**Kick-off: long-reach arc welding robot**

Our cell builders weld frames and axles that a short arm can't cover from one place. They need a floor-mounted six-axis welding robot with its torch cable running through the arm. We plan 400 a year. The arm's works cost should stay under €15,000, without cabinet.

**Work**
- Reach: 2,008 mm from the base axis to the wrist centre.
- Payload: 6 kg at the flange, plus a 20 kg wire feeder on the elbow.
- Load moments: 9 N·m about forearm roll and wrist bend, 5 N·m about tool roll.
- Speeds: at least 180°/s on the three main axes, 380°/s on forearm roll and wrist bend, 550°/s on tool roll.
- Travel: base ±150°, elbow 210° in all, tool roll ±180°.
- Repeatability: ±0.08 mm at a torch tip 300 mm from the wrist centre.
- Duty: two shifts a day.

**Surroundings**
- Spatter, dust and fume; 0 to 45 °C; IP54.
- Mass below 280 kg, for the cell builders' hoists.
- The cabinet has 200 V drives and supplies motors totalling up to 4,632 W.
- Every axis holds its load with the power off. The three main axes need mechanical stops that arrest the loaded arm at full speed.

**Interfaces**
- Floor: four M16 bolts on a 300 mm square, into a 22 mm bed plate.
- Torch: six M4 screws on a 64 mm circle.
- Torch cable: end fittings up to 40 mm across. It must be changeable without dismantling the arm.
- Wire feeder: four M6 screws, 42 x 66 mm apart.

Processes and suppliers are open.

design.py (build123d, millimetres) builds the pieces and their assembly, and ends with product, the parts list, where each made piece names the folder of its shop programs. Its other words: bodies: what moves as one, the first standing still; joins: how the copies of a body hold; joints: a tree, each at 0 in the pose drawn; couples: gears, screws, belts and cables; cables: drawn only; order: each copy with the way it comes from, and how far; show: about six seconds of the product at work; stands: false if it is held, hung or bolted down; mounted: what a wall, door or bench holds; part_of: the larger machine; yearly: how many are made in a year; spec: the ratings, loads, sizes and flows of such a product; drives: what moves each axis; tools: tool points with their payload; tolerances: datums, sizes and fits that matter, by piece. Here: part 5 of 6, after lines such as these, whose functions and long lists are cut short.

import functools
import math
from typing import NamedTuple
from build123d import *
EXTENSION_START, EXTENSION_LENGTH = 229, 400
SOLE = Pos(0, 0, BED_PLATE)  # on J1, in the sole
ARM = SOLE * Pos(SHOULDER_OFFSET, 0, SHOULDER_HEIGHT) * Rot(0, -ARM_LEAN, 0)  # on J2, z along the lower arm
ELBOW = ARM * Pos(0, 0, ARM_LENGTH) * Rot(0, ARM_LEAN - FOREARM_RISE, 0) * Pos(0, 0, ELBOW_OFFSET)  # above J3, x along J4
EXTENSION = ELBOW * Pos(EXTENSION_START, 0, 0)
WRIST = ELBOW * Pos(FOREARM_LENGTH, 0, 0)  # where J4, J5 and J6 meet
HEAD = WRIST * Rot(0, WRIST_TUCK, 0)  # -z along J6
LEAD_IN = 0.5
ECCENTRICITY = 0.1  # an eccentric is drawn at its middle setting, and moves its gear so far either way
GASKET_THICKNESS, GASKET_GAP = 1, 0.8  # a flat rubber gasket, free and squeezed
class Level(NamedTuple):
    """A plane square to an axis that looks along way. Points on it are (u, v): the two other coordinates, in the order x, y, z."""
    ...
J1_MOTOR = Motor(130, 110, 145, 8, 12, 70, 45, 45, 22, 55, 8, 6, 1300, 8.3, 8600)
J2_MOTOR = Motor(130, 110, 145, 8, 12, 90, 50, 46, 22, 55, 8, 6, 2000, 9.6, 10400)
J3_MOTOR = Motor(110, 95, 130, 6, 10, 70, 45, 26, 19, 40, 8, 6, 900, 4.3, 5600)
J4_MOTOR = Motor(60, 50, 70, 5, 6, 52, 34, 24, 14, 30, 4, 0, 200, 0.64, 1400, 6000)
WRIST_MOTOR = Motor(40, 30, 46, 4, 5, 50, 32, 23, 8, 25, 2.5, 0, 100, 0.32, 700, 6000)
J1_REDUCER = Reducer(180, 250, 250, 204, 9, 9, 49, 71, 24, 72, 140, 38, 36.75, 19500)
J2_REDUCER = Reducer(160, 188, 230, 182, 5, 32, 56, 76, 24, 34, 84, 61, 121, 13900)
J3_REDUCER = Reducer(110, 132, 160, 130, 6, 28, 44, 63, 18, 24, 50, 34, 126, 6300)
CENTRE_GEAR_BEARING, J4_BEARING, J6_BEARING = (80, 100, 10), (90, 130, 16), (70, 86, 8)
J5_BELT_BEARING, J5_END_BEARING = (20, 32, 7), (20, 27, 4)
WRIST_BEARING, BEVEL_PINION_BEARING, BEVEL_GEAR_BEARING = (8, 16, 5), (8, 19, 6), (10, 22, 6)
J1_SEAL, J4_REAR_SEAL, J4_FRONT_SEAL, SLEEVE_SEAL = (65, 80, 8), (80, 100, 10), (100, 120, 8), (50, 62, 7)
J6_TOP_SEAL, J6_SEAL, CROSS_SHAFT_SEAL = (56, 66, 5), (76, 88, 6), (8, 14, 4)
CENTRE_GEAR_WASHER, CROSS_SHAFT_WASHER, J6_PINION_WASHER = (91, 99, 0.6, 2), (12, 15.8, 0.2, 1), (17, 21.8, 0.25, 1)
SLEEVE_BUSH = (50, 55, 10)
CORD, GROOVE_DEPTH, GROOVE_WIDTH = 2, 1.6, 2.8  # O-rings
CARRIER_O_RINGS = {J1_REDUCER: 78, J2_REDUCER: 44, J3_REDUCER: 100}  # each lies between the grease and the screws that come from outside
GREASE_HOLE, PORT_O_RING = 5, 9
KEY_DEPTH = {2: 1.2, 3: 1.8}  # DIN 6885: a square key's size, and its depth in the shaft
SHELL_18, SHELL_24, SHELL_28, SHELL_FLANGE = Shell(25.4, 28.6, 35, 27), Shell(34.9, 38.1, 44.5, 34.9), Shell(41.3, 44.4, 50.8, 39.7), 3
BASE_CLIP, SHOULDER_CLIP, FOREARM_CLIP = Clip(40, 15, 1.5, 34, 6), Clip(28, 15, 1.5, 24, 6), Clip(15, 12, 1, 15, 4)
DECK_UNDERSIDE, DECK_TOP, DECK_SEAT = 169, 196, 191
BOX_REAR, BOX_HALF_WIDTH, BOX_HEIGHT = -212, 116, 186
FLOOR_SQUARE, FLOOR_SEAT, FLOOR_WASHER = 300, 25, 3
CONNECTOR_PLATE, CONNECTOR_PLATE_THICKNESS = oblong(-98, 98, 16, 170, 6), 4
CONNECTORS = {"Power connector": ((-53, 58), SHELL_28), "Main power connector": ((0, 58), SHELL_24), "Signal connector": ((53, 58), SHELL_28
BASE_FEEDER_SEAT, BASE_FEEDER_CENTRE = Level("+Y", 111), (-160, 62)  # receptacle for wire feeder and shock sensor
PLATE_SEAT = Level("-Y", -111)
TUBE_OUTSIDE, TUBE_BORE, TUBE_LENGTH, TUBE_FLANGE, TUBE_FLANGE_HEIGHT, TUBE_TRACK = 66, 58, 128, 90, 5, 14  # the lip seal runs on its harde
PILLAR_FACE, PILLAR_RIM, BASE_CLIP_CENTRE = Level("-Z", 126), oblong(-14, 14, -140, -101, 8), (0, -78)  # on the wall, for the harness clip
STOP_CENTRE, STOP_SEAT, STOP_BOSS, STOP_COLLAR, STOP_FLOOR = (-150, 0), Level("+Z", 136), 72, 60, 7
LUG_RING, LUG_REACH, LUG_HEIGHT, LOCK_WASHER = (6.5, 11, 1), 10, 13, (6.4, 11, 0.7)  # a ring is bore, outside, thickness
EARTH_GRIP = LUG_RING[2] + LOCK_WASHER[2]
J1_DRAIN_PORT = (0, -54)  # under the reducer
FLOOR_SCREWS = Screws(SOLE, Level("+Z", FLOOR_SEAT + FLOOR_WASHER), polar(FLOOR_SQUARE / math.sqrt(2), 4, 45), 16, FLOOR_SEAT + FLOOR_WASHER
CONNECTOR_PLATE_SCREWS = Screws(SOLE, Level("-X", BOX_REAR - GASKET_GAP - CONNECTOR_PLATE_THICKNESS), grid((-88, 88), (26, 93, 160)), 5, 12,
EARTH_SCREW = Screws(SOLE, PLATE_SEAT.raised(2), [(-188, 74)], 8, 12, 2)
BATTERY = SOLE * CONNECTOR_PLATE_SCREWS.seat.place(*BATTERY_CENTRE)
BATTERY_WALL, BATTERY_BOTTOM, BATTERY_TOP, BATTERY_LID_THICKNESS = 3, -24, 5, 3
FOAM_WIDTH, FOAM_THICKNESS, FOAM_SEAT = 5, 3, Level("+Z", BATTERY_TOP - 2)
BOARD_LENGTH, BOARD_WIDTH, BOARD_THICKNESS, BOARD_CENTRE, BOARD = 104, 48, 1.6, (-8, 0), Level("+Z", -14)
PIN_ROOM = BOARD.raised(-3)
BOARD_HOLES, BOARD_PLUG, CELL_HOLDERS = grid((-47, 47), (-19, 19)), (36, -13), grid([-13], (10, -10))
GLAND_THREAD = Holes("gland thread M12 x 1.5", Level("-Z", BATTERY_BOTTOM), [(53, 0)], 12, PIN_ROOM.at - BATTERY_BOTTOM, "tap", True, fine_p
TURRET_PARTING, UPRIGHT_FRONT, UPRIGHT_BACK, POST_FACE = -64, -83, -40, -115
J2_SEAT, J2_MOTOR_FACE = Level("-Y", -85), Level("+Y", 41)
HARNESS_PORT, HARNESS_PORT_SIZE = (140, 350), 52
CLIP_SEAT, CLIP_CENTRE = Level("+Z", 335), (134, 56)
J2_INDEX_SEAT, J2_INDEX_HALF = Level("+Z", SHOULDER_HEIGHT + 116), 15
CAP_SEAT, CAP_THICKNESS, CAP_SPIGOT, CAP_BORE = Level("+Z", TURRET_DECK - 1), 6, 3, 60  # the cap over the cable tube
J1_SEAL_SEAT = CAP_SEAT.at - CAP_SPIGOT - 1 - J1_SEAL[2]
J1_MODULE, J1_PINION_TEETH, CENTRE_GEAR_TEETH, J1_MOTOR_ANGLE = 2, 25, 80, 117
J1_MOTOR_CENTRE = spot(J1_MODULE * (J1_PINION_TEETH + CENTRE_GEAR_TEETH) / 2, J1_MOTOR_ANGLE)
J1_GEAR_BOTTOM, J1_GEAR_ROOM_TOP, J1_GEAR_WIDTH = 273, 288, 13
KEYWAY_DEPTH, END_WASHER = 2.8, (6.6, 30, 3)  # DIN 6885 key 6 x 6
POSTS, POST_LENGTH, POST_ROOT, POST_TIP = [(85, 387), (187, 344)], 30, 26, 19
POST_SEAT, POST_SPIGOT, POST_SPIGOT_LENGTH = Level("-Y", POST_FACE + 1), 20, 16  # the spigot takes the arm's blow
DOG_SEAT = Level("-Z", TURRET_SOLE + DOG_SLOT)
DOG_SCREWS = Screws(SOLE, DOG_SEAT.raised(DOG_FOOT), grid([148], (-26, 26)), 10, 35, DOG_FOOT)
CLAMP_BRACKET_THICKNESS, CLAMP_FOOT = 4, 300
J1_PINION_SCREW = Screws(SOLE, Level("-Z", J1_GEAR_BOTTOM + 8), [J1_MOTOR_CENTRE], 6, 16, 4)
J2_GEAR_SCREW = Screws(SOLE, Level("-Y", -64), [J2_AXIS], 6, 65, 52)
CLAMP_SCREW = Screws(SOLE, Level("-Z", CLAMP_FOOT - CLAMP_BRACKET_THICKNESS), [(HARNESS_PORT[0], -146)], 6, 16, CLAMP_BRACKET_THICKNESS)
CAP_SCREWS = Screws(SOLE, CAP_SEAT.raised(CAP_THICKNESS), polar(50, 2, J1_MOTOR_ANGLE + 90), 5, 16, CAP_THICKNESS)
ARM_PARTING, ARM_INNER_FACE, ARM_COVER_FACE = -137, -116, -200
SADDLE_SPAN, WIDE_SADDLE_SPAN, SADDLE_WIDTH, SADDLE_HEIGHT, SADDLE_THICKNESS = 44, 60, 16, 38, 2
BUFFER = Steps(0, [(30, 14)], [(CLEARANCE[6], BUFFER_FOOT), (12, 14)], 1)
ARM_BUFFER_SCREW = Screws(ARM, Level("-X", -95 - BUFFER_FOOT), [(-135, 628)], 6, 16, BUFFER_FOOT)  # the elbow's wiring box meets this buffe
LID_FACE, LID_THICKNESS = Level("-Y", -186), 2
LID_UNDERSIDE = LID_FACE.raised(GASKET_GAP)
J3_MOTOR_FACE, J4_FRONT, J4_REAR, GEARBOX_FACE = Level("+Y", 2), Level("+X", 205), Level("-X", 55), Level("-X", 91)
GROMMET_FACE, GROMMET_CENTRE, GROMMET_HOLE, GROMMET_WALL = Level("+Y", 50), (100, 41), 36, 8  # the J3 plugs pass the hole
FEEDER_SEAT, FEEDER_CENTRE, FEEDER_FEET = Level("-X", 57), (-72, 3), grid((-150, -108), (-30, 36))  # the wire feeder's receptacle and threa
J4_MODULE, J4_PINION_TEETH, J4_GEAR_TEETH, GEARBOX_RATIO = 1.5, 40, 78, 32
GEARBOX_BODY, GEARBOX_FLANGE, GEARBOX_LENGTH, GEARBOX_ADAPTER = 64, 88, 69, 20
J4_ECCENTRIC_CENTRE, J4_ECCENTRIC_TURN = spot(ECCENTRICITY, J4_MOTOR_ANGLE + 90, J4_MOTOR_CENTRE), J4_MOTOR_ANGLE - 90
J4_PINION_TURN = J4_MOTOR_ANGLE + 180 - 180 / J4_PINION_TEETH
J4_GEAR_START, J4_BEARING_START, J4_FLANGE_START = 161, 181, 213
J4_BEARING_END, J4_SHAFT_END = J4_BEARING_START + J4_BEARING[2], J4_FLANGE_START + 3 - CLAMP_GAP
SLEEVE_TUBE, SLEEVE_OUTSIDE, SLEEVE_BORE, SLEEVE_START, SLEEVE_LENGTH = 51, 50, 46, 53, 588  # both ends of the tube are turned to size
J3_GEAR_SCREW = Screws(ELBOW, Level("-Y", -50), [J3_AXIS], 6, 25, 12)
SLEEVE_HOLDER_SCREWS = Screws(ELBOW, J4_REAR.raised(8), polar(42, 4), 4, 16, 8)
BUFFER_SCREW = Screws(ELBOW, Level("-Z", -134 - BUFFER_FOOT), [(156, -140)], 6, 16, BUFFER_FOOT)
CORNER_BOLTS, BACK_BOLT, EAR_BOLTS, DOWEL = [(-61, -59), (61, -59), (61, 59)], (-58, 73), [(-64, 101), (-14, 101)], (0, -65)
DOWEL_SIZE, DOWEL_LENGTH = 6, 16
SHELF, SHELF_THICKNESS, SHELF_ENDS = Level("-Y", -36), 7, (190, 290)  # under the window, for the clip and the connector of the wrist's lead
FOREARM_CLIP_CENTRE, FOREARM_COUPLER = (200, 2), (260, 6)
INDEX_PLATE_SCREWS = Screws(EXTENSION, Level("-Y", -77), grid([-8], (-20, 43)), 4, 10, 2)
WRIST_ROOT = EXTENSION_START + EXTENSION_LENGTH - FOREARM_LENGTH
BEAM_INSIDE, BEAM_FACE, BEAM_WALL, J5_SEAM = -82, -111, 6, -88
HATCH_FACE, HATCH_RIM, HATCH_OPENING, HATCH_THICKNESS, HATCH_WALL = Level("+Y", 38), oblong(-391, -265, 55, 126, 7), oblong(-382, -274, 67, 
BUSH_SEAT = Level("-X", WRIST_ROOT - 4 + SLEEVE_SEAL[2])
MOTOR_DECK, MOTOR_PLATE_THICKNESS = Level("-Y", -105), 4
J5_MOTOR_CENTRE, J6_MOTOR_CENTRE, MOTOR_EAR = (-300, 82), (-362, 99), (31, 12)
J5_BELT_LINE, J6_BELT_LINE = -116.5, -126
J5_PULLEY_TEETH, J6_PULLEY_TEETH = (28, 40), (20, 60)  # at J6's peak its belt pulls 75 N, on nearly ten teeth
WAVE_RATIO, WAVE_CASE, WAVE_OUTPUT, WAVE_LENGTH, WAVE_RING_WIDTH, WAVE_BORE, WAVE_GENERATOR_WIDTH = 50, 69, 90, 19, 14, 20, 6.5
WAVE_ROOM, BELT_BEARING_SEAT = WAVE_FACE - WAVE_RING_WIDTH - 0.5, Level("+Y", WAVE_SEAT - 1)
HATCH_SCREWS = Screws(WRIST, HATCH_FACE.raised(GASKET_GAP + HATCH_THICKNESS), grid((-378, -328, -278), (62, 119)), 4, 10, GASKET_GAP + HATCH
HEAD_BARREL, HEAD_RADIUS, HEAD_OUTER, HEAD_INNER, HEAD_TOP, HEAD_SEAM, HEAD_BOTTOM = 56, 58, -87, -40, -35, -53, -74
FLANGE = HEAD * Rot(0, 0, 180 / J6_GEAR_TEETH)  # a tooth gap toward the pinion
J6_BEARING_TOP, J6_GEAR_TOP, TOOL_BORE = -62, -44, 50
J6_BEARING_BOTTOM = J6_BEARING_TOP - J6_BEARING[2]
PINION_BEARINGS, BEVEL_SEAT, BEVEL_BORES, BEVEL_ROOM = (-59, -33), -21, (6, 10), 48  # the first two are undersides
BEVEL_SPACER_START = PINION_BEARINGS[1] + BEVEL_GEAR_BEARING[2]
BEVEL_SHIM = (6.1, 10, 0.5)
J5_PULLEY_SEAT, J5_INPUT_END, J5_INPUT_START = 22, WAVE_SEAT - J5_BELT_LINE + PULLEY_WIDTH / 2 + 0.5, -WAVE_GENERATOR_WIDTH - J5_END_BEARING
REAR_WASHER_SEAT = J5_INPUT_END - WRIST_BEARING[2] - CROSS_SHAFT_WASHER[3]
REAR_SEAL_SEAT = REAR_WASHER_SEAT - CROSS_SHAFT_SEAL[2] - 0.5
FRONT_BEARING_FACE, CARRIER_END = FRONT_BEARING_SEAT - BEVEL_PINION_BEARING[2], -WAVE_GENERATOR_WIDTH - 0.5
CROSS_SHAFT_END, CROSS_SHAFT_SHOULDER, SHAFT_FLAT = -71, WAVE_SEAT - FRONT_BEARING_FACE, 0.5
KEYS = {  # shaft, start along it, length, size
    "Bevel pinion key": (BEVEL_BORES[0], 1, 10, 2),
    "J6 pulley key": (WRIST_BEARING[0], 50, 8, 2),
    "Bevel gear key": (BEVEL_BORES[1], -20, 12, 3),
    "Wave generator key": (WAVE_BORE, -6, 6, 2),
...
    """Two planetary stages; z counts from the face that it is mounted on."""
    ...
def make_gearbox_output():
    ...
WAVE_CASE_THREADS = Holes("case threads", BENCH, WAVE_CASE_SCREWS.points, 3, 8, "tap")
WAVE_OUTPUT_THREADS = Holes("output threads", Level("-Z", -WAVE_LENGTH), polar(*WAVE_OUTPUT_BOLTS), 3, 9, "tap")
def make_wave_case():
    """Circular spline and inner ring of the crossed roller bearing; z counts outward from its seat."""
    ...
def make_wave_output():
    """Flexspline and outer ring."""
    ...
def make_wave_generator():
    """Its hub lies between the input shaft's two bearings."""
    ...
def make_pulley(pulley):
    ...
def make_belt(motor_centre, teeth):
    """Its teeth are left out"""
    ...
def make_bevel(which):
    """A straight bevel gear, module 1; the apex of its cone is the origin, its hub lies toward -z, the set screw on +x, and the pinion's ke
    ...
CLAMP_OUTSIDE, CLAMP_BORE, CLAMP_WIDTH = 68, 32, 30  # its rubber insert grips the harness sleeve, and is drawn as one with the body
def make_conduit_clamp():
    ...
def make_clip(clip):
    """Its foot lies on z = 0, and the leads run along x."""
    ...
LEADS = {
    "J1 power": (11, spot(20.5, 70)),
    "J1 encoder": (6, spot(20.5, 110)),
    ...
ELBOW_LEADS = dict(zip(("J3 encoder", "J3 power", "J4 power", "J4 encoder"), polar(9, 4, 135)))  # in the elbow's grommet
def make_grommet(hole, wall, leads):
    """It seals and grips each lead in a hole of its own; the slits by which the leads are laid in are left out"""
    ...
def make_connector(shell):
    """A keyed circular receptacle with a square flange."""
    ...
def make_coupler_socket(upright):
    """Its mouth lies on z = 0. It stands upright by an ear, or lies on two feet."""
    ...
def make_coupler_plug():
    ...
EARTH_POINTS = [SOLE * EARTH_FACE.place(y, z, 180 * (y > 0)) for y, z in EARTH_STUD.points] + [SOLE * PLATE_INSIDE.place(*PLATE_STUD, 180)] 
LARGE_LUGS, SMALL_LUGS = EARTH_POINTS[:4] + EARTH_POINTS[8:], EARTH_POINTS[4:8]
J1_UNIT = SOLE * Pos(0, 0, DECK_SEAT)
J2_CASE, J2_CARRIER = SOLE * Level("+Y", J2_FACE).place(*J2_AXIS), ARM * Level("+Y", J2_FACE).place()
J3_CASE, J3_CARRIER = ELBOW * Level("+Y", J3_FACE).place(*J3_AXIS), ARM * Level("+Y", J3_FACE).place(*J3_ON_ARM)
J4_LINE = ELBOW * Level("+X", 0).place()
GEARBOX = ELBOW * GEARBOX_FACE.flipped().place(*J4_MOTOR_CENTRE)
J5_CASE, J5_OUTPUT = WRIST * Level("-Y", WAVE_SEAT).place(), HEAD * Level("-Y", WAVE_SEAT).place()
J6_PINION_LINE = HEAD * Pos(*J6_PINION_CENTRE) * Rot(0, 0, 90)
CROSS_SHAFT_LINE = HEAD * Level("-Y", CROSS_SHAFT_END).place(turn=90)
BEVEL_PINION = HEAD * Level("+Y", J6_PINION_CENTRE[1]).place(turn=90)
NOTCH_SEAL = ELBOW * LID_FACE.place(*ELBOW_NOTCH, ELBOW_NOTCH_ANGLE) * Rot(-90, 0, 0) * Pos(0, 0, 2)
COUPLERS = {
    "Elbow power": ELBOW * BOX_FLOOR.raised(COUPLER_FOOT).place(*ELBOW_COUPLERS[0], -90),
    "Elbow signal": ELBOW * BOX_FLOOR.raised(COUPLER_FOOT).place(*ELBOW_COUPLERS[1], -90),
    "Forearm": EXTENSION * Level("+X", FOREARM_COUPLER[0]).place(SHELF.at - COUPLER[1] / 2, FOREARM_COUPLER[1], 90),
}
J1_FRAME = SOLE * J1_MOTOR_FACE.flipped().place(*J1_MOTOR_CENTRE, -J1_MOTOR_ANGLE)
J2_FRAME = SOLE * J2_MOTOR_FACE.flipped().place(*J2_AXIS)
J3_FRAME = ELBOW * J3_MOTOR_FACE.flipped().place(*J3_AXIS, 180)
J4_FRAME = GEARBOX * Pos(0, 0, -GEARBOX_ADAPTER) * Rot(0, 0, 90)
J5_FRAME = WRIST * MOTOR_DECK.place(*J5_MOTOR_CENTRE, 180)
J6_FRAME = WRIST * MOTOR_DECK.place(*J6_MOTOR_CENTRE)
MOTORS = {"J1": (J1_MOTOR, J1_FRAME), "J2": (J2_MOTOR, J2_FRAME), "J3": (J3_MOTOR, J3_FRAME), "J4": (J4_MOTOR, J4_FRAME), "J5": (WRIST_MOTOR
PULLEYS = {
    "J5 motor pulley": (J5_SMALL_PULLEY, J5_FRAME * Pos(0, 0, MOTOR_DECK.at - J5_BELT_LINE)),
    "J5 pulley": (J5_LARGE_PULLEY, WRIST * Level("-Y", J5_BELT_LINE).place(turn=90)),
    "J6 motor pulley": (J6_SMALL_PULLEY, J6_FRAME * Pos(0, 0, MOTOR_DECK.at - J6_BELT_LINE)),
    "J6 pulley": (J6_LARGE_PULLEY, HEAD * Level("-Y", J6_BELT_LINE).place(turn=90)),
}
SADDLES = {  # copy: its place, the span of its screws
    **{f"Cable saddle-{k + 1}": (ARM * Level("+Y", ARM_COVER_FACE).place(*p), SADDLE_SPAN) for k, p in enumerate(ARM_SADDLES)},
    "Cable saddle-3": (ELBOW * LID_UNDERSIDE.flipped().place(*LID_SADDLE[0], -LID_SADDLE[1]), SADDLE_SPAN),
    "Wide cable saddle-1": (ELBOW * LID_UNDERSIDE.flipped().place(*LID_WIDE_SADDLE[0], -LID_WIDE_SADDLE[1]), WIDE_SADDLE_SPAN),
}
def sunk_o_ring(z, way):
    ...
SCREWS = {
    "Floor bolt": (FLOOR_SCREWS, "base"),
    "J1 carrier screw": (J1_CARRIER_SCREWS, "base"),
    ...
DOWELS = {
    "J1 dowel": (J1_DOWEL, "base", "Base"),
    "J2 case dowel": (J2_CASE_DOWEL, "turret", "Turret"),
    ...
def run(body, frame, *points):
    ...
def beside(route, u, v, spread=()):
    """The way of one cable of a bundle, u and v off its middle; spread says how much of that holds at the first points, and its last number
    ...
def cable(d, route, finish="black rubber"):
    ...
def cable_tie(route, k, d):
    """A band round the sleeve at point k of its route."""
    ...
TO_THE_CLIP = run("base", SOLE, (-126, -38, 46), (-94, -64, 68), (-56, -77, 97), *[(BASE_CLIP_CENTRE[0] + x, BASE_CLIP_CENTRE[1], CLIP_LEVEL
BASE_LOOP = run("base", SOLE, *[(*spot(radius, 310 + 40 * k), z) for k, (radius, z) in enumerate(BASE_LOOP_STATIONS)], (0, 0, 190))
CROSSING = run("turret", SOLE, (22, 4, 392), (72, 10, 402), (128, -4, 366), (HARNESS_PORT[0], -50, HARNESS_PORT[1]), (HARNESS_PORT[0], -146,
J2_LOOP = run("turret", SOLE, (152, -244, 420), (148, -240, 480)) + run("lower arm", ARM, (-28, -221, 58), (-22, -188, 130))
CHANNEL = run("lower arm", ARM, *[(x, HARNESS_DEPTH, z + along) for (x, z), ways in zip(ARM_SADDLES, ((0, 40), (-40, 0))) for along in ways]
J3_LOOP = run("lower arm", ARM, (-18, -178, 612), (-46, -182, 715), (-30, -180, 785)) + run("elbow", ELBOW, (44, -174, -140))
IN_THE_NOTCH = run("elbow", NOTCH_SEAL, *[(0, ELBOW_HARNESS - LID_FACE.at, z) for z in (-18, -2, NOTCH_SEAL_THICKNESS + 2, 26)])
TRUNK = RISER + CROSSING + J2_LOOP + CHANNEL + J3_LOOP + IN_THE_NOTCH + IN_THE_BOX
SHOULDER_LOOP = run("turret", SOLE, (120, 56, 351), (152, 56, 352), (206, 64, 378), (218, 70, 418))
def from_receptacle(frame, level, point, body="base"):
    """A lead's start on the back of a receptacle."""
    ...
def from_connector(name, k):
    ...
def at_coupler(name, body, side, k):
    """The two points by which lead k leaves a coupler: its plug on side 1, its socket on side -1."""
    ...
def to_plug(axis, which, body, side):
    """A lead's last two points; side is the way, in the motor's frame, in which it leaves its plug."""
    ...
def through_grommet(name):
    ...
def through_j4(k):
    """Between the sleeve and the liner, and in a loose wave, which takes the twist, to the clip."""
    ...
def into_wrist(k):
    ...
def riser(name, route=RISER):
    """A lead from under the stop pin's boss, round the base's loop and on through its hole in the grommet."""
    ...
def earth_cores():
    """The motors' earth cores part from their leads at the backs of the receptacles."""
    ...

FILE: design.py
def harness():
    plug_end = lambda name, body, side: to_plug(name[:2], "encoder" in name, body, side)
    turret = {
        "J1 power": from_connector("Main power connector", 0) + riser("J1 power") + run("turret", SOLE, (20, 40, 392)),
        "J1 encoder": from_connector("Signal connector", 0) + riser("J1 encoder") + run("turret", SOLE, (14, 34, 440)),
        "J2 power": from_connector("Main power connector", 3) + riser("J2 power") + run("turret", SOLE, (44, 30, 382), (90, 50, 356)) + beside(SHOULDER_LOOP, -4, 0),
        "J2 encoder": from_connector("Signal connector", 1) + riser("J2 encoder") + run("turret", SOLE, (48, 38, 368), (90, 61, 351)) + beside(SHOULDER_LOOP, 6, 0) + run("turret", SOLE, (220, 96, 444), (218, 160, 448), (216, 196, 456)),
    }
    leads = [(name, route + plug_end(name, "turret", (1, 0, 0))) for name, route in turret.items()]
    for which, connector, coupler, bend in (("power", "Power connector", "Elbow power", (98, -134, -10)), ("encoder", "Signal connector", "Elbow signal", (102, -132, 10))):
        for k, axis in enumerate(("J3", "J4", "J5", "J6")):
            name = f"{axis} {which}"
            leads.append((name, from_connector(connector, k + 2) + riser(name, TRUNK) + run("elbow", ELBOW, Vector(bend) + (0, 0, 6 - 4 * k)) + at_coupler(coupler, "elbow", 1, k)[::-1]))
            onward = at_coupler(coupler, "elbow", -1, k)
            if name in ELBOW_LEADS:
                down = run("elbow", ELBOW, (56, 112, -90) if which == "power" else (52, 124, -100)) * (axis == "J3")
                leads.append((name, onward + through_grommet(name) + down + plug_end(name, "elbow", (-1 if axis == "J3" else 1, 0, 0))))
            else:
                place = k - 2 * (which == "encoder")
                leads.append((name, onward + through_j4(place) + at_coupler("Forearm", "forearm", -1, 3 - place)[::-1]))
    wrist = {  # each with its service loop behind the motors
        "J5 encoder": (run("forearm", WRIST, (-350, -10, 60), (-318, 6, 60), (-282, 20, 60), (-259, 9, 79), (-264, -5, 96)), (-1, 0, 0)),
        "J6 encoder": (run("forearm", WRIST, (-352, -21, 60), (-317, -8, 60), (-314, 24, 90), (-338, 32, 94), (-357, 23, 85)), (0, 0, -1)),
        "J5 power": (run("forearm", WRIST, (-354, -11, 71), (-319, 20, 60), (-285, 26, 66), (-275, 19, 103), (-293, -5, 117), (-301, -35, 110)), (0, 0, -1)),
        "J6 power": (run("forearm", WRIST, (-358, -19, 67), (-332, 2, 70), (-320, 19, 93), (-343, 26, 117), (-377, 16, 104), (-388, -5, 78), (-371, -35, 69)), (0, 0, -1)),
    }
    leads += [(name, at_coupler("Forearm", "forearm", 1, 3 - k) + into_wrist(3 - k) + way + plug_end(name, "forearm", side)) for k, (name, (way, side)) in enumerate(wrist.items())]
    feeder = from_receptacle(SOLE, BASE_FEEDER_SEAT, BASE_FEEDER_CENTRE) + run("base", SOLE, (-156, 20, 50)) + riser("Feeder", TRUNK) + run("elbow", ELBOW, (96, -120, 4), (103, -92, 3))
    leads.append(("Feeder", feeder + from_receptacle(ELBOW, FEEDER_SEAT, FEEDER_CENTRE, "elbow")[::-1]))
    plug, gland = (BOARD_CENTRE[0] + BOARD_PLUG[0], BOARD_CENTRE[1] + BOARD_PLUG[1]), GLAND_THREAD.points[0]
    out_of_the_box = run("base", BATTERY, (*plug, BOARD.at + 8), (plug[0] + 13, plug[1] / 2, 2), *[(*gland, z) for z in (-9, PIN_ROOM.at + 2, BATTERY_BOTTOM - 22, BATTERY_BOTTOM - 28)])
    batteries = cable(3, out_of_the_box + run("base", SOLE, (-150, -49, 111), (-153, -47, 76), (-156, -20, 56), (-160, 36, 56)) + from_receptacle(SOLE, CONNECTOR_PLATE_SCREWS.seat, CONNECTORS["Signal connector"][0])[::-1], "red plastic")
    sleeves = [
        (BASE_CLIP.bore, TO_THE_CLIP[3:] + BASE_LOOP),
        (40, J2_LOOP[1:] + CHANNEL[:1]),
        (CLAMP_BORE, run("turret", SOLE, (HARNESS_PORT[0], -124, HARNESS_PORT[1])) + CROSSING[-3:] + J2_LOOP[:2]),
        (44, CHANNEL[-1:] + J3_LOOP + IN_THE_NOTCH[:2]),
        (SHOULDER_CLIP.bore, SHOULDER_LOOP),
        (40, run("turret", SOLE, (178, 59, 360)) + SHOULDER_LOOP[2:]),
    ]
    ties = [cable_tie(J2_LOOP, 1, 43), cable_tie(CHANNEL[-1:] + J3_LOOP, 1, 47), cable_tie(J3_LOOP, 2, 47)]
    return [cable(LEADS[name][0], route) for name, route in leads] + earth_cores() + [batteries] + [cable(d, route, "black fabric") for d, route in sleeves] + ties


def screws(name):
    kind = SCREWS[name][0]
    return [place * make_screw(kind.d, kind.length, kind.standard) for place in kind.places()]


def pulley(name):
    return PULLEYS[name][1] * make_pulley(PULLEYS[name][0])


def dowels(name):
    kind = DOWELS[name][0]
    return [place * (make_diamond_pin if kind.pilot else make_dowel)(kind.d, kind.length) for place in kind.places()]


def key(name):
    d, start, length, size = KEYS[name]
    return Pos(KEY_DEPTH[size] - d / 2, 0, start) * make_key(size, length)


def buffer(screw):
    return screw.frame * screw.seat.raised(-screw.grip).place(*screw.points[0]) * make_turned(BUFFER)


def receptacle(name):
    centre, shell = CONNECTORS[name]
    return SOLE * CONNECTOR_PLATE_SCREWS.seat.place(*centre) * make_connector(shell)


if __name__ == "__main__":
    saddle = make_saddle()
    assembly = Compound(
        children=[
            SOLE * make_base(),  # Base-1
            *[SOLE * Pos(*p, FLOOR_SEAT) * make_ring(17, 30, FLOOR_WASHER) for p in FLOOR_SCREWS.points],  # Floor washer
            SOLE * STOP_SEAT.place(*STOP_CENTRE) * make_stop_pin(),  # J1 stop pin-1
            SOLE * Level("-X", BOX_REAR).place() * make_connector_gasket(),  # Connector gasket-1
            SOLE * Level("-X", BOX_REAR - GASKET_GAP).place() * make_connector_plate(),  # Connector plate-1
            receptacle("Main power connector"),  # Main power connector-1
            receptacle("Power connector"),  # Power connector-1
            receptacle("Signal connector"),  # Signal connector-1
            SOLE * BASE_FEEDER_SEAT.place(*BASE_FEEDER_CENTRE) * make_connector(SHELL_18),  # Base feeder connector-1
            SOLE * PILLAR_FACE.place(*BASE_CLIP_CENTRE, 180) * make_clip(BASE_CLIP),  # Base clip-1
            *[place * make_lug(5.6) for place in LARGE_LUGS],  # Earth lug
            *[place * make_lug(3.4) for place in SMALL_LUGS],  # Small earth lug
            *[place * Pos(0, 0, LUG_RING[2]) * make_ring(*LOCK_WASHER) for place in EARTH_POINTS],  # Earth stud washer
            EARTH_POINTS[-1] * Pos(0, 0, -CONNECTOR_PLATE_THICKNESS) * make_clinch_stud(),  # Plate earth stud-1
            EARTH_POINTS[-1] * Pos(0, 0, EARTH_GRIP) * make_lock_nut(),  # Plate earth nut-1
            BATTERY * make_battery_box(),  # Battery box-1
            BATTERY * GLAND_THREAD.mouth.place(*GLAND_THREAD.points[0]) * make_gland(),  # Battery gland-1
            BATTERY * BOARD.place(*BOARD_CENTRE) * make_battery_board(),  # Battery board-1
            BATTERY * FOAM_SEAT.place() * make_battery_gasket(),  # Battery gasket-1
            BATTERY * Pos(0, 0, BATTERY_TOP) * make_battery_lid(),  # Battery lid-1
            SOLE * PLATE_SEAT.place() * make_rating_plate(),  # Rating plate-1
            SOLE * PLATE_SEAT.place(*EARTH_SCREW.points[0]) * make_ring(8.4, 24, EARTH_SCREW.grip),  # Earth washer-1
            SOLE * Pos(0, 0, DECK_SEAT - TUBE_FLANGE_HEIGHT) * make_j1_tube(),  # J1 cable tube-1
            J1_UNIT * make_reducer_case(J1_REDUCER),  # J1 reducer case-1
            *[J1_UNIT * Pos(0, 0, z) * make_main_bearing(J1_REDUCER) for z in bearing_places(J1_REDUCER)],  # J1 main bearing
            J1_UNIT * make_carrier(J1_REDUCER),  # J1 reducer carrier-1
            *[J1_UNIT * place * make_cycloid_disc(J1_REDUCER) for place in disc_places(J1_REDUCER)],  # J1 cycloid disc
            *[J1_UNIT * place * make_crank(J1_REDUCER) for place in crank_places(J1_REDUCER)],  # J1 crankshaft
            J1_UNIT * sunk_o_ring(J1_REDUCER.flange_end, 1) * make_o_ring(J1_REDUCER.spigot + 2),  # J1 case O-ring-1
            J1_UNIT * sunk_o_ring(0, -1) * make_o_ring(CARRIER_O_RINGS[J1_REDUCER]),  # J1 carrier O-ring-1
            J1_UNIT * Pos(*J1_DRAIN_PORT) * sunk_o_ring(0, -1) * make_o_ring(PORT_O_RING),  # J1 port O-ring-1
            SOLE * Rot(0, 0, J1_MOTOR_ANGLE) * make_centre_gear(),  # J1 centre gear-1
            J1_UNIT * Pos(0, 0, J1_REDUCER.length - CENTRE_GEAR_BEARING[2]) * make_race(CENTRE_GEAR_BEARING, False),  # J1 lower bearing inner ring-1
            J1_UNIT * Pos(0, 0, J1_REDUCER.length - CENTRE_GEAR_BEARING[2]) * make_race(CENTRE_GEAR_BEARING, True),  # J1 lower bearing outer ring-1
            SOLE * Pos(0, 0, J1_GEAR_ROOM_TOP) * make_race(CENTRE_GEAR_BEARING, False),  # J1 upper bearing inner ring-1
            SOLE * Pos(0, 0, J1_GEAR_ROOM_TOP) * make_race(CENTRE_GEAR_BEARING, True),  # J1 upper bearing outer ring-1
            SOLE * Pos(0, 0, J1_GEAR_ROOM_TOP + CENTRE_GEAR_BEARING[2]) * make_wave_washer(CENTRE_GEAR_WASHER),  # J1 wave washer-1
            SOLE * Pos(0, 0, J1_SEAL_SEAT + J1_SEAL[2]) * Rot(180, 0, 0) * make_lip_seal(J1_SEAL),  # J1 lip seal-1
            SOLE * CAP_SEAT.place() * make_cable_cap(),  # J1 cable cap-1
            SOLE * CAP_SCREWS.seat.place() * make_grommet(CAP_BORE, CAP_SPIGOT + CAP_THICKNESS, {name: place for name, (_, place) in LEADS.items()}),  # J1 grommet-1
            SOLE * make_turret(),  # Turret-1
            J1_FRAME * make_stator(J1_MOTOR),  # J1 motor stator-1
            J1_FRAME * Rot(0, 0, 180) * make_rotor(J1_MOTOR),  # J1 motor rotor-1
            J1_FRAME * make_brake(J1_MOTOR),  # J1 motor brake-1
            J1_FRAME * make_encoder(J1_MOTOR),  # J1 motor encoder-1
            *[J1_FRAME * plug_place(J1_MOTOR, k) * make_plug(J1_MOTOR) for k in (0, 1)],  # J1 plug
            J1_FRAME * sunk_o_ring(0, 1) * make_o_ring(J1_MOTOR.pilot + 2),  # J1 motor O-ring-1
            SOLE * Pos(*J1_MOTOR_CENTRE, J1_GEAR_BOTTOM) * Rot(0, 0, J1_MOTOR_ANGLE) * make_j1_pinion(),  # J1 pinion-1
            SOLE * Pos(*J1_MOTOR_CENTRE, J1_PINION_SCREW.seat.at) * make_ring(*END_WASHER),  # J1 end washer-1
            SOLE * Pos(DOG_SCREWS.points[0][0], 0, DOG_SEAT.at) * make_stop_dog(),  # J1 stop dog-1
            *[SOLE * POST_SEAT.place(*p) * post for post in [make_stop_post()] for p in POSTS],  # J2 stop post
            SOLE * Pos(CLAMP_SCREW.points[0][0], POST_FACE + 1, CLAMP_FOOT) * make_clamp_bracket(),  # Clamp bracket-1
            SOLE * Pos(*CLAMP_SCREW.points[0], HARNESS_PORT[1]) * make_conduit_clamp(),  # Conduit clamp-1
            SOLE * CLIP_SEAT.place(*CLIP_CENTRE) * make_clip(SHOULDER_CLIP),  # Harness clip-1
            SOLE * J2_INDEX_SEAT.place() * make_j2_index_plate(),  # J2 index plate-1
            J2_CASE * make_reducer_case(J2_REDUCER),  # J2 reducer case-1
            *[J2_CASE * Pos(0, 0, z) * make_main_bearing(J2_REDUCER) for z in bearing_places(J2_REDUCER)],  # J2 main bearing
            J2_CARRIER * make_carrier(J2_REDUCER),  # J2 reducer carrier-1
            *[J2_CARRIER * place * make_cycloid_disc(J2_REDUCER) for place in disc_places(J2_REDUCER)],  # J2 cycloid disc
            *[J2_CARRIER * place * make_crank(J2_REDUCER) for place in crank_places(J2_REDUCER)],  # J2 crankshaft
            J2_CASE * sunk_o_ring(J2_REDUCER.flange_end, 1) * make_o_ring(J2_REDUCER.spigot + 2),  # J2 case O-ring-1
            J2_CARRIER * sunk_o_ring(0, -1) * make_o_ring(CARRIER_O_RINGS[J2_REDUCER]),  # J2 carrier O-ring-1
            J2_CARRIER * Pos(*CARRIER_PORTS[J2_REDUCER]) * sunk_o_ring(0, -1) * make_o_ring(PORT_O_RING),  # J2 port O-ring-1
            J2_FRAME * make_stator(J2_MOTOR),  # J2 motor stator-1
            J2_FRAME * make_rotor(J2_MOTOR),  # J2 motor rotor-1
            J2_FRAME * make_brake(J2_MOTOR),  # J2 motor brake-1
            J2_FRAME * make_encoder(J2_MOTOR),  # J2 motor encoder-1
            *[J2_FRAME * plug_place(J2_MOTOR, k) * make_plug(J2_MOTOR) for k in (0, 1)],  # J2 plug
            J2_FRAME * sunk_o_ring(0, 1) * make_o_ring(J2_MOTOR.pilot + 2),  # J2 motor O-ring-1

            J2_FRAME * make_input_gear(J2_REDUCER, J2_MOTOR, J2_GEAR_SCREW, J2_MOTOR_FACE.at),  # J2 input gear-1
            ARM * make_lower_arm(),  # Lower arm-1
            buffer(ARM_BUFFER_SCREW),  # J3 upper buffer-1
            ARM * Level("-Y", ARM_COVER_FACE).place() * make_arm_cover(),  # Lower arm cover-1
            *[place * saddle for place, span in SADDLES.values() if span == SADDLE_SPAN],  # Cable saddle
            *[place * Pos(*p, SADDLE_THICKNESS) * make_clinch_nut() for place, span in SADDLES.values() for p in saddle_holes(span).points],  # Saddle nut
            J3_CASE * make_reducer_case(J3_REDUCER),  # J3 reducer case-1
            *[J3_CASE * Pos(0, 0, z) * make_main_bearing(J3_REDUCER) for z in bearing_places(J3_REDUCER)],  # J3 main bearing
            J3_CARRIER * make_carrier(J3_REDUCER),  # J3 reducer carrier-1
            *[J3_CARRIER * place * make_cycloid_disc(J3_REDUCER) for place in disc_places(J3_REDUCER)],  # J3 cycloid disc
            *[J3_CARRIER * place * make_crank(J3_REDUCER) for place in crank_places(J3_REDUCER)],  # J3 crankshaft
            J3_CASE * sunk_o_ring(J3_REDUCER.flange_end, 1) * make_o_ring(J3_REDUCER.spigot + 2),  # J3 case O-ring-1
            J3_CARRIER * sunk_o_ring(0, -1) * make_o_ring(CARRIER_O_RINGS[J3_REDUCER]),  # J3 carrier O-ring-1
            J3_FRAME * make_stator(J3_MOTOR),  # J3 motor stator-1
            J3_FRAME * make_rotor(J3_MOTOR),  # J3 motor rotor-1
            J3_FRAME * make_brake(J3_MOTOR),  # J3 motor brake-1
            J3_FRAME * make_encoder(J3_MOTOR),  # J3 motor encoder-1
            *[J3_FRAME * plug_place(J3_MOTOR, k) * make_plug(J3_MOTOR) for k in (0, 1)],  # J3 plug
            J3_FRAME * sunk_o_ring(0, 1) * make_o_ring(J3_MOTOR.pilot + 2),  # J3 motor O-ring-1
            J3_FRAME * make_input_gear(J3_REDUCER, J3_MOTOR, J3_GEAR_SCREW, J3_MOTOR_FACE.at),  # J3 input gear-1
            ELBOW * make_elbow(),  # Elbow housing-1
            ELBOW * LID_FACE.place() * make_elbow_gasket(),  # Elbow gasket-1
            NOTCH_SEAL * make_notch_seal(),  # Notch seal-1
            ELBOW * LID_UNDERSIDE.place() * make_elbow_lid(),  # Elbow lid-1
            SADDLES["Wide cable saddle-1"][0] * make_wide_saddle(),  # Wide cable saddle-1
            ELBOW * GROMMET_FACE.place(*GROMMET_CENTRE) * make_grommet(GROMMET_HOLE, GROMMET_WALL, ELBOW_LEADS),  # Grommet-1
            ELBOW * FEEDER_SEAT.place(*FEEDER_CENTRE) * make_connector(SHELL_18),  # Elbow feeder connector-1
            COUPLERS["Elbow power"] * make_coupler_socket(True),  # Elbow power socket-1
            COUPLERS["Elbow power"] * make_coupler_plug(),  # Elbow power plug-1
            COUPLERS["Elbow signal"] * make_coupler_socket(True),  # Elbow signal socket-1
            COUPLERS["Elbow signal"] * make_coupler_plug(),  # Elbow signal plug-1
            buffer(BUFFER_SCREW),  # J3 buffer-1
            J4_FRAME * make_stator(J4_MOTOR),  # J4 motor stator-1
            J4_FRAME * make_rotor(J4_MOTOR),  # J4 motor rotor-1
            J4_FRAME * make_brake(J4_MOTOR),  # J4 motor brake-1
            J4_FRAME * make_encoder(J4_MOTOR),  # J4 motor encoder-1
            *[J4_FRAME * plug_place(J4_MOTOR, k) * make_plug(J4_MOTOR) for k in (0, 1)],  # J4 plug
            ELBOW * GEARBOX_FACE.flipped().place(*J4_ECCENTRIC_CENTRE, J4_ECCENTRIC_TURN) * make_j4_eccentric(),  # J4 eccentric-1
            GEARBOX * make_gearbox_case(),  # J4 gearbox case-1
            GEARBOX * Rot(0, 0, J4_PINION_TURN) * make_gearbox_output(),  # J4 gearbox output-1
            GEARBOX * Pos(0, 0, GEARBOX_LENGTH) * Rot(0, 0, J4_PINION_TURN) * make_j4_pinion(),  # J4 pinion-1
            J4_LINE * make_j4_shaft(),  # J4 hollow shaft-1
            J4_LINE * make_j4_liner(),  # J4 liner-1
            J4_LINE * Pos(0, 0, J4_BEARING_START) * make_race(J4_BEARING, False),  # J4 bearing inner ring-1
            J4_LINE * Pos(0, 0, J4_BEARING_START) * make_race(J4_BEARING, True),  # J4 bearing outer ring-1
            J4_LINE * Pos(0, 0, J4_BEARING_END) * make_j4_collar(),  # J4 collar-1
            J4_LINE * Pos(0, 0, J4_BEARING_END) * make_j4_retainer(),  # J4 bearing retainer-1
            J4_LINE * Pos(0, 0, 147) * make_lip_seal(J4_REAR_SEAL),  # J4 rear seal-1
            J4_LINE * Pos(0, 0, J4_FLANGE_START - 1) * Rot(180, 0, 0) * make_lip_seal(J4_FRONT_SEAL),  # J4 front seal-1
            J4_LINE * Pos(0, 0, J4_REAR.at - SLEEVE_HOLDER_SCREWS.grip) * make_sleeve_holder(),  # Sleeve holder-1
            J4_LINE * Pos(0, 0, SLEEVE_START) * make_sleeve(),  # Torch cable sleeve-1
            EXTENSION * make_j4_plate(),  # J4 flange-1
            EXTENSION * INDEX_PLATE_SCREWS.seat.raised(-INDEX_PLATE_SCREWS.grip).place() * make_index_plate(),  # J4 index plate-1
            *[EXTENSION * Level("+X", x - DOWEL_LENGTH / 2).place(*DOWEL) * make_dowel(DOWEL_SIZE, DOWEL_LENGTH) for x in (0, EXTENSION_LENGTH)],  # Dowel
            EXTENSION * make_extension(),  # Extension-1
            EXTENSION * make_tube_cover(),  # Extension cover-1
            EXTENSION * SHELF.place(*FOREARM_CLIP_CENTRE) * make_clip(FOREARM_CLIP),  # Forearm clip-1
            COUPLERS["Forearm"] * make_coupler_socket(False),  # Forearm socket-1
            COUPLERS["Forearm"] * make_coupler_plug(),  # Forearm plug-1
            WRIST * make_wrist_arm(),  # Wrist arm-1
            WRIST * Level("+X", WRIST_ROOT - 4).place() * make_lip_seal(SLEEVE_SEAL),  # Sleeve seal-1
            WRIST * BUSH_SEAT.flipped().place() * make_ring(SLEEVE_BUSH[0] + 0.2, SLEEVE_BUSH[1] + 0.1, SLEEVE_BUSH[2], LEAD_IN),  # Sleeve bush-1
            WRIST * Level("-Y", BEAM_FACE).place() * make_wrist_gasket(),  # Wrist gasket-1
            WRIST * make_wrist_cover(),  # Wrist cover-1
            WRIST * HATCH_FACE.raised(GASKET_THICKNESS).flipped().place() * make_hatch_gasket(),  # Hatch gasket-1
            WRIST * HATCH_SCREWS.seat.flipped().place() * make_hatch(),  # Wrist hatch-1
            *[WRIST * MOTOR_DECK.place(*p) * plate for plate in [make_motor_plate()] for p in (J5_MOTOR_CENTRE, J6_MOTOR_CENTRE)],  # Motor plate
            J5_FRAME * make_stator(WRIST_MOTOR),  # J5 motor stator-1
            J5_FRAME * make_rotor(WRIST_MOTOR),  # J5 motor rotor-1
            J5_FRAME * make_brake(WRIST_MOTOR),  # J5 motor brake-1
            J5_FRAME * make_encoder(WRIST_MOTOR),  # J5 motor encoder-1
            *[J5_FRAME * plug_place(WRIST_MOTOR, k) * make_plug(WRIST_MOTOR) for k in (0, 1)],  # J5 plug
            J6_FRAME * make_stator(WRIST_MOTOR),  # J6 motor stator-1
            J6_FRAME * make_rotor(WRIST_MOTOR),  # J6 motor rotor-1
            J6_FRAME * make_brake(WRIST_MOTOR),  # J6 motor brake-1
            J6_FRAME * make_encoder(WRIST_MOTOR),  # J6 motor encoder-1
            *[J6_FRAME * plug_place(WRIST_MOTOR, k) * make_plug(WRIST_MOTOR) for k in (0, 1)],  # J6 plug
            pulley("J5 motor pulley"),  # J5 motor pulley-1
            pulley("J5 pulley"),  # J5 pulley-1
            pulley("J6 motor pulley"),  # J6 motor pulley-1
            pulley("J6 pulley"),  # J6 pulley-1
            WRIST * Level("-Y", J5_BELT_LINE).place() * make_belt(J5_MOTOR_CENTRE, J5_PULLEY_TEETH),  # J5 belt-1
            WRIST * Level("-Y", J6_BELT_LINE).place() * make_belt(J6_MOTOR_CENTRE, J6_PULLEY_TEETH),  # J6 belt-1
            J5_CASE * make_wave_case(),  # J5 reducer case-1
            J5_CASE * Rot(0, 0, 90) * make_wave_generator(),  # J5 wave generator-1
            J5_OUTPUT * make_wave_output(),  # J5 reducer output-1
            J5_CASE * Rot(0, 0, 90) * make_j5_input_shaft(),  # J5 input shaft-1
            J5_CASE * Rot(0, 0, 90) * key("Wave generator key"),  # Wave generator key-1
            WRIST * BELT_BEARING_SEAT.flipped().place() * make_race(J5_BELT_BEARING, False),  # J5 belt bearing inner ring-1
            WRIST * BELT_BEARING_SEAT.flipped().place() * make_race(J5_BELT_BEARING, True),  # J5 belt bearing outer ring-1
            J5_CASE * Pos(0, 0, J5_INPUT_START) * make_race(J5_END_BEARING, False),  # J5 end bearing inner ring-1
            J5_CASE * Pos(0, 0, J5_INPUT_START) * make_race(J5_END_BEARING, True),  # J5 end bearing outer ring-1
            J5_OUTPUT * make_bearing_carrier(),  # Bearing carrier-1
            J5_CASE * Pos(0, 0, REAR_SEAL_SEAT + CROSS_SHAFT_SEAL[2]) * Rot(180, 0, 0) * make_lip_seal(CROSS_SHAFT_SEAL),  # Cross shaft seal-1
            J5_CASE * Pos(0, 0, REAR_WASHER_SEAT) * make_wave_washer(CROSS_SHAFT_WASHER),  # Cross shaft wave washer-1
            CROSS_SHAFT_LINE * make_cross_shaft(),  # J6 cross shaft-1
            CROSS_SHAFT_LINE * key("Bevel pinion key"),  # Bevel pinion key-1
            CROSS_SHAFT_LINE * key("J6 pulley key"),  # J6 pulley key-1
            J6_PINION_LINE * key("Bevel gear key"),  # Bevel gear key-1
            J5_OUTPUT * Pos(0, 0, FRONT_BEARING_FACE) * make_race(BEVEL_PINION_BEARING, False),  # Cross shaft front bearing inner ring-1
            J5_OUTPUT * Pos(0, 0, FRONT_BEARING_FACE) * make_race(BEVEL_PINION_BEARING, True),  # Cross shaft front bearing outer ring-1
            J5_CASE * Pos(0, 0, J5_INPUT_END - WRIST_BEARING[2]) * make_race(WRIST_BEARING, False),  # Cross shaft rear bearing inner ring-1
            J5_CASE * Pos(0, 0, J5_INPUT_END - WRIST_BEARING[2]) * make_race(WRIST_BEARING, True),  # Cross shaft rear bearing outer ring-1
            HEAD * Level("+Y", CROSS_SHAFT_SHOULDER).place() * make_ring(*BEVEL_SHIM),  # Bevel shim-1
            BEVEL_PINION * make_bevel(0),  # Bevel pinion-1
            J6_PINION_LINE * make_bevel(1),  # Bevel gear-1
            J6_PINION_LINE * make_j6_pinion(),  # J6 pinion shaft-1
            J6_PINION_LINE * make_bevel_spacer(),  # Bevel spacer-1
            J6_PINION_LINE * Pos(0, 0, BEVEL_SPACER_START) * make_wave_washer(J6_PINION_WASHER),  # J6 pinion wave washer-1
            J6_PINION_LINE * Pos(0, 0, PINION_BEARINGS[0]) * make_race(WRIST_BEARING, False),  # J6 pinion lower bearing inner ring-1
            J6_PINION_LINE * Pos(0, 0, PINION_BEARINGS[0]) * make_race(WRIST_BEARING, True),  # J6 pinion lower bearing outer ring-1
            J6_PINION_LINE * Pos(0, 0, PINION_BEARINGS[1]) * make_race(BEVEL_GEAR_BEARING, False),  # J6 pinion upper bearing inner ring-1
            J6_PINION_LINE * Pos(0, 0, PINION_BEARINGS[1]) * make_race(BEVEL_GEAR_BEARING, True),  # J6 pinion upper bearing outer ring-1
            HEAD * make_head(),  # Wrist head-1
            HEAD * Level("+Y", HEAD_INNER - HEAD_CAP.outside[0][1]).place() * make_head_cap(),  # Head cap-1
            *dowels("Head dowel"),  # Head dowel
            *dowels("Head diamond pin"),  # Head diamond pin
            HEAD * make_j6_housing(),  # J6 housing-1
            HEAD * Pos(ECCENTRICITY, 0, 0) * make_j6_eccentric(),  # J6 eccentric-1
            FLANGE * make_j6_shaft(),  # J6 hollow shaft-1
            HEAD * Pos(0, 0, J6_BEARING_BOTTOM) * make_race(J6_BEARING, False),  # J6 bearing inner ring-1
            HEAD * Pos(0, 0, J6_BEARING_BOTTOM) * make_race(J6_BEARING, True),  # J6 bearing outer ring-1
            HEAD * Pos(0, 0, J6_GEAR_TOP + 1 + J6_TOP_SEAL[2]) * Rot(180, 0, 0) * make_lip_seal(J6_TOP_SEAL),  # J6 top seal-1
            HEAD * Pos(0, 0, WRIST_RING.start) * make_lip_seal(J6_SEAL),  # J6 seal-1
            HEAD * make_wrist_ring(),  # Wrist ring-1
            FLANGE * make_tool_flange(),  # Tool flange-1
            *dowels("J1 dowel"),  # J1 dowel
            *dowels("J2 case dowel"),  # J2 case dowel
            *dowels("J2 hub dowel"),  # J2 hub dowel
            *dowels("J3 hub dowel"),  # J3 hub dowel
            *dowels("J3 case dowel"),  # J3 case dowel
            *dowels("J4 dowel"),  # J4 dowel
            *dowels("Tool flange dowel"),  # Tool flange dowel
            *screws("Floor bolt"),  # Floor bolt
            *screws("J1 carrier screw"),  # J1 carrier screw
            *screws("Connector plate screw"),  # Connector plate screw
            *screws("Connector screw"),  # Connector screw
            *screws("Board screw"),  # Board screw
            *screws("Battery box screw"),  # Battery box screw
            *screws("Battery lid screw"),  # Battery lid screw
            *screws("Earth screw"),  # Earth screw
            *screws("Earth stud"),  # Earth stud
            *screws("Stop pin screw"),  # Stop pin screw
            *screws("Base clip screw"),  # Base clip screw
            *screws("Base feeder screw"),  # Base feeder screw
            *screws("J1 drain plug"),  # J1 drain plug
            *screws("Deck plug"),  # Deck plug
            *screws("J1 case screw"),  # J1 case screw
            *screws("J1 motor screw"),  # J1 motor screw
            *screws("J1 pinion screw"),  # J1 pinion screw
            *screws("Dog screw"),  # Dog screw
            *screws("J2 case screw"),  # J2 case screw
            *screws("J2 motor screw"),  # J2 motor screw
            *screws("J2 gear screw"),  # J2 gear screw
            *screws("Post screw"),  # Post screw
            *screws("Bracket screw"),  # Bracket screw
            *screws("Clamp screw"),  # Clamp screw
            *screws("Clip screw"),  # Clip screw
            *screws("Cable cap screw"),  # Cable cap screw
            *screws("J2 index screw"),  # J2 index screw
            *screws("J1 grease plug"),  # J1 grease plug
            *screws("Turret grease plug"),  # Turret grease plug
            *screws("J2 hub screw"),  # J2 hub screw
            *screws("J3 hub screw"),  # J3 hub screw
            *screws("Arm cover screw"),  # Arm cover screw
            *screws("Arm saddle screw"),  # Arm saddle screw
            *screws("J2 hub grease plug"),  # J2 hub grease plug
            *screws("J3 hub grease plug"),  # J3 hub grease plug
            *screws("Upper buffer screw"),  # Upper buffer screw
            *screws("J3 case screw"),  # J3 case screw
            *screws("J3 motor screw"),  # J3 motor screw
            *screws("J3 gear screw"),  # J3 gear screw
            *screws("Lid screw"),  # Lid screw
            *screws("Lid saddle screw"),  # Lid saddle screw
            *screws("Gearbox screw"),  # Gearbox screw
            *screws("J4 motor screw"),  # J4 motor screw
            *screws("J4 pinion screw"),  # J4 pinion screw
            *screws("J4 retainer screw"),  # J4 retainer screw
            *screws("Sleeve holder screw"),  # Sleeve holder screw
            *screws("Elbow grease plug"),  # Elbow grease plug
            *screws("Buffer screw"),  # Buffer screw
            *screws("J4 filler plug"),  # J4 filler plug
            *screws("J4 drain plug"),  # J4 drain plug
            *screws("Box plug"),  # Box plug
            *screws("Elbow feeder screw"),  # Elbow feeder screw
            *screws("Elbow socket screw"),  # Elbow socket screw
            *screws("J4 flange screw"),  # J4 flange screw
            *screws("Index plate screw"),  # Index plate screw
            *screws("Rear bolt"),  # Rear bolt
            *screws("Ear bolt"),  # Ear bolt
            *screws("Front bolt"),  # Front bolt
            *screws("Back bolt"),  # Back bolt
            *screws("Extension cover screw"),  # Extension cover screw
            *screws("Extension slope screw"),  # Extension slope screw
            *screws("Forearm clip screw"),  # Forearm clip screw
            *screws("Forearm socket screw"),  # Forearm socket screw
            *screws("Wrist cover screw"),  # Wrist cover screw
            *screws("Hatch screw"),  # Hatch screw
            *screws("Beam plug"),  # Beam plug
            *screws("J5 case screw"),  # J5 case screw
            *screws("Motor plate screw"),  # Motor plate screw
            *screws("Wrist motor screw"),  # Wrist motor screw
            *screws("Head screw"),  # Head screw
            *screws("Head cap screw"),  # Head cap screw
            *screws("J6 housing screw"),  # J6 housing screw
            *screws("Wrist ring screw"),  # Wrist ring screw
            *screws("Wrist filler plug"),  # Wrist filler plug
            *screws("Wrist drain plug"),  # Wrist drain plug
            *screws("Tool flange screw"),  # Tool flange screw
            *screws("J5 motor pulley screw"),  # J5 motor pulley screw
            *screws("J5 pulley screw"),  # J5 pulley screw
            *screws("J6 motor pulley screw"),  # J6 motor pulley screw
            *screws("J6 pulley screw"),  # J6 pulley screw
            *screws("Bevel pinion screw"),  # Bevel pinion screw
            *screws("Bevel gear screw"),  # Bevel gear screw
        ]
    )

# ---------------------------------------------------------------- The product

PAINT, BLACK, STEEL, ANODISED_BLACK = "#e0ebcd paint", "blackened steel", "steel", "#1d1e20 aluminium"
DUCTILE, CAST_ALUMINIUM, ALUMINIUM, SHEET, GEAR_STEEL = "ductile iron", "aluminium A356", "aluminium 6061-T6", "steel DC01", "case-hardening steel 16MnCr5"
# The A356 castings are solution treated and aged to T6 between foundry and mill
# After hardening, each spur gear of J4 and J6 is lapped with its mate and kept with it
PIECES, BODIES, COPIES = {}, {}, {}


def listed(name, body, count, **words):
    PIECES[name], COPIES[name] = words, [f"{name}-{k + 1}" for k in range(count)]
    BODIES.setdefault(body, []).extend(COPIES[name])


def made(name, body, material, finish, count=1):
    listed(name, body, count, folder=name.lower().replace(" ", "_"), material=material, finish=finish)


def bought(name, body, what, finish=STEEL, count=1, threads=(), **words):
    listed(name, body, count, bought=what, finish=finish, **words, **({"threads": [t for holes in threads for t in holes.threads()]} if threads else {}))


def bought_seal(name, body, seal):
    bought(name, body, "lip seal %g x %g x %g" % seal, "black rubber", material="rubber NBR", grams=round(seal[1] * seal[2] / 25))


def bought_o_ring(name, body, bore):
    bought(name, body, f"ORING {bore:g}x{CORD}", "black rubber", material="rubber NBR")


def bought_washer(name, body, washer):
    bought(name, body, "wave spring washer %g x %g x %g" % washer[:3], BLACK, material="spring steel", grams=round(washer[1] ** 2 / 1800 + 0.1, 1), flexible=True)


def bought_bearing(name, inner, outer, what, grams=0):
    for ring, body, part in (("inner", inner, 0.4), ("outer", outer, 0.6)):
        bought(f"{name} {ring} ring", body, what, **({"grams": round(grams * part), "material": "bearing steel 100Cr6"} if grams else {}))


def motor_name(axis):
    motor = MOTORS[axis][0]
    return f"AC servo motor {axis}, 200 V {motor.watts} W, up to {motor.top_speed} rpm, {motor.frame} mm flange, with shaft seal, 24 V brake and absolute encoder" + f", on a planetary gearbox {GEARBOX_RATIO}:1" * (axis == "J4")


def bought_motor(axis, body):
    motor = MOTORS[axis][0]
    for part, share in (("stator", 0.56), ("rotor", 0.2), ("brake", 0.19), ("encoder", 0.05)):
        rotor = part == "rotor"
        bought(f"{axis} motor {part}", f"{axis} rotor" if rotor else body, motor_name(axis), STEEL if rotor else "black paint", threads=[shaft_thread(motor)] * (rotor and motor.key > 0), grams=round(motor.grams * share))
    bought(f"{axis} plug", body, f"keyed angled servo plug, size {socket_size(motor)[0]}", "black plastic", 2, grams=round(motor.frame**2 / 600))
    if motor.key:
        bought_o_ring(f"{axis} motor O-ring", body, motor.pilot + 2)


def bought_reducer(axis, reducer, size, case, carrier, gear, gear_body, gear_grams):
    what, share = f"two-stage cycloidal reducer, size {size}, {reducer.ratio:g}:1", lambda part: round(reducer.grams * part)
    bought(f"{axis} reducer case", case, what, PAINT, grams=share(0.33))
    bought(f"{axis} main bearing", case, what, count=2, grams=share(0.025))
    bought(f"{axis} reducer carrier", carrier, what, threads=[carrier_holes(reducer)] * (reducer is not J3_REDUCER), grams=share(0.38))
    bought(f"{axis} cycloid disc", carrier, what, count=2, grams=share(0.08))
    bought(f"{axis} crankshaft", carrier, what, count=3, grams=share(0.012))
    bought(gear, gear_body, what, grams=gear_grams)
    bought_o_ring(f"{axis} case O-ring", case, reducer.spigot + 2)
    bought_o_ring(f"{axis} carrier O-ring", carrier, CARRIER_O_RINGS[reducer])


made("Base", "base", DUCTILE, PAINT)
made("Connector plate", "base", SHEET, PAINT)
made("Connector gasket", "base", "rubber NBR", "black rubber")
made("J1 stop pin", "base", "stainless steel 304", "stainless steel")  # annealed, for its stretch
made("Rating plate", "base", "stainless steel 304", "#6d7a7c stainless steel")
made("Battery box", "base", ALUMINIUM, "anodised aluminium")
made("Battery board", "base", "FR4", "green")
made("Battery gasket", "base", "foam", "black rubber")  # closed-cell EPDM, squeezed from 3 to 2
made("Battery lid", "base", SHEET, PAINT)
made("J1 cable tube", "base", "steel C45", BLACK)
made("Turret", "turret", DUCTILE, PAINT)
made("J1 pinion", "J1 rotor", GEAR_STEEL, STEEL)
made("J1 stop dog", "turret", "alloy steel 42CrMo4", BLACK)  # quenched and tempered
made("J1 cable cap", "turret", ALUMINIUM, "anodised aluminium")
made("J2 index plate", "turret", SHEET, BLACK)
made("J2 stop post", "turret", "alloy steel 42CrMo4", "zinc steel", 2)
made("Clamp bracket", "turret", "structural steel S355", PAINT)
made("Lower arm", "lower arm", DUCTILE, PAINT)
made("Lower arm cover", "lower arm", "aluminium 5052-H32", PAINT)
made("Cable saddle", "lower arm", SHEET, "zinc steel", 3)
made("Elbow housing", "elbow", CAST_ALUMINIUM, PAINT)
BODIES["elbow"].append(BODIES["lower arm"].pop())  # the third saddle is on the lid
made("Elbow lid", "elbow", "aluminium 5052-H32", PAINT)
made("Elbow gasket", "elbow", "rubber NBR", "black rubber")
made("Notch seal", "elbow", "foam", "black rubber")  # closed-cell EPDM
made("Wide cable saddle", "elbow", SHEET, "zinc steel")
made("J4 pinion", "J4 pinion", GEAR_STEEL, STEEL)
made("J4 eccentric", "elbow", "steel C45", BLACK)
made("J4 bearing retainer", "elbow", ALUMINIUM, PAINT)
made("Sleeve holder", "elbow", ALUMINIUM, ANODISED_BLACK)
made("Torch cable sleeve", "elbow", "aluminium 6063-T6", "anodised aluminium")
made("J4 hollow shaft", "forearm", GEAR_STEEL, STEEL)
made("J4 liner", "forearm", "acetal (POM)", "black plastic")
made("J4 collar", "forearm", "alloy steel 42CrMo4", STEEL)
made("J4 flange", "forearm", ALUMINIUM, PAINT)
made("J4 index plate", "forearm", "aluminium 5052-H32", PAINT)
made("Extension", "forearm", CAST_ALUMINIUM, PAINT)
made("Extension cover", "forearm", "aluminium 5052-H32", PAINT)
made("Wrist arm", "forearm", CAST_ALUMINIUM, PAINT)
made("Wrist gasket", "forearm", "rubber NBR", "black rubber")
made("Wrist cover", "forearm", CAST_ALUMINIUM, PAINT)
made("Hatch gasket", "forearm", "rubber NBR", "black rubber")
made("Wrist hatch", "forearm", "aluminium 5052-H32", PAINT)
made("Motor plate", "forearm", SHEET, "zinc steel", 2)
made("J5 input shaft", "J5 input", "alloy steel 42CrMo4", STEEL)
made("Bearing carrier", "head", "steel C45", STEEL)
made("Wrist head", "head", CAST_ALUMINIUM, PAINT)
made("Head cap", "head", ALUMINIUM, PAINT)
made("J6 housing", "head", ALUMINIUM, PAINT)
made("J6 eccentric", "head", "steel C45", STEEL)
made("Wrist ring", "head", ALUMINIUM, ANODISED_BLACK)
made("J6 cross shaft", "J6 cross shaft", "alloy steel 42CrMo4", STEEL)
made("J6 pinion shaft", "J6 pinion", GEAR_STEEL, STEEL)
made("Bevel spacer", "J6 pinion", "steel C45", STEEL)
made("J6 hollow shaft", "flange", GEAR_STEEL, STEEL)
made("Tool flange", "flange", "steel C45", BLACK)

for axis, body in (("J1", "turret"), ("J2", "turret"), ("J3", "elbow"), ("J4", "elbow"), ("J5", "forearm"), ("J6", "forearm")):
    bought_motor(axis, body)
# J1's main bearings allow a tilting moment of 3,920 N m; J2's peak at full reach puts 3,400 on them
bought_reducer("J1", J1_REDUCER, "120 hollow", "turret", "base", "J1 centre gear", "J1 centre gear", 2100)
bought_reducer("J2", J2_REDUCER, "125", "turret", "lower arm", "J2 input gear", "J2 rotor", 380)
bought_reducer("J3", J3_REDUCER, "42", "elbow", "lower arm", "J3 input gear", "J3 rotor", 170)
bought("J4 gearbox case", "elbow", motor_name("J4"), BLACK, threads=[GEARBOX_MOTOR_THREADS], grams=750)
bought("J4 gearbox output", "J4 pinion", motor_name("J4"), threads=[GEARBOX_THREADS], grams=650)

WAVE_UNIT = f"flat hollow strain wave reducer, size 20, {WAVE_RATIO}:1, with crossed roller bearing"
bought("J5 reducer case", "forearm", WAVE_UNIT, threads=[WAVE_CASE_THREADS], grams=190)
bought("J5 reducer output", "head", WAVE_UNIT, threads=[WAVE_OUTPUT_THREADS], grams=260)
bought("J5 wave generator", "J5 input", WAVE_UNIT, grams=70)
for name, (wheel, _) in PULLEYS.items():
    bought(name, SCREWS[f"{name} screw"][1], f"flanged timing pulley 3GT, {wheel.teeth} teeth, bore {wheel.bore}", "aluminium", threads=[wheel.thread], material=ALUMINIUM, grams=round(wheel.teeth**2 / 70 + 2))
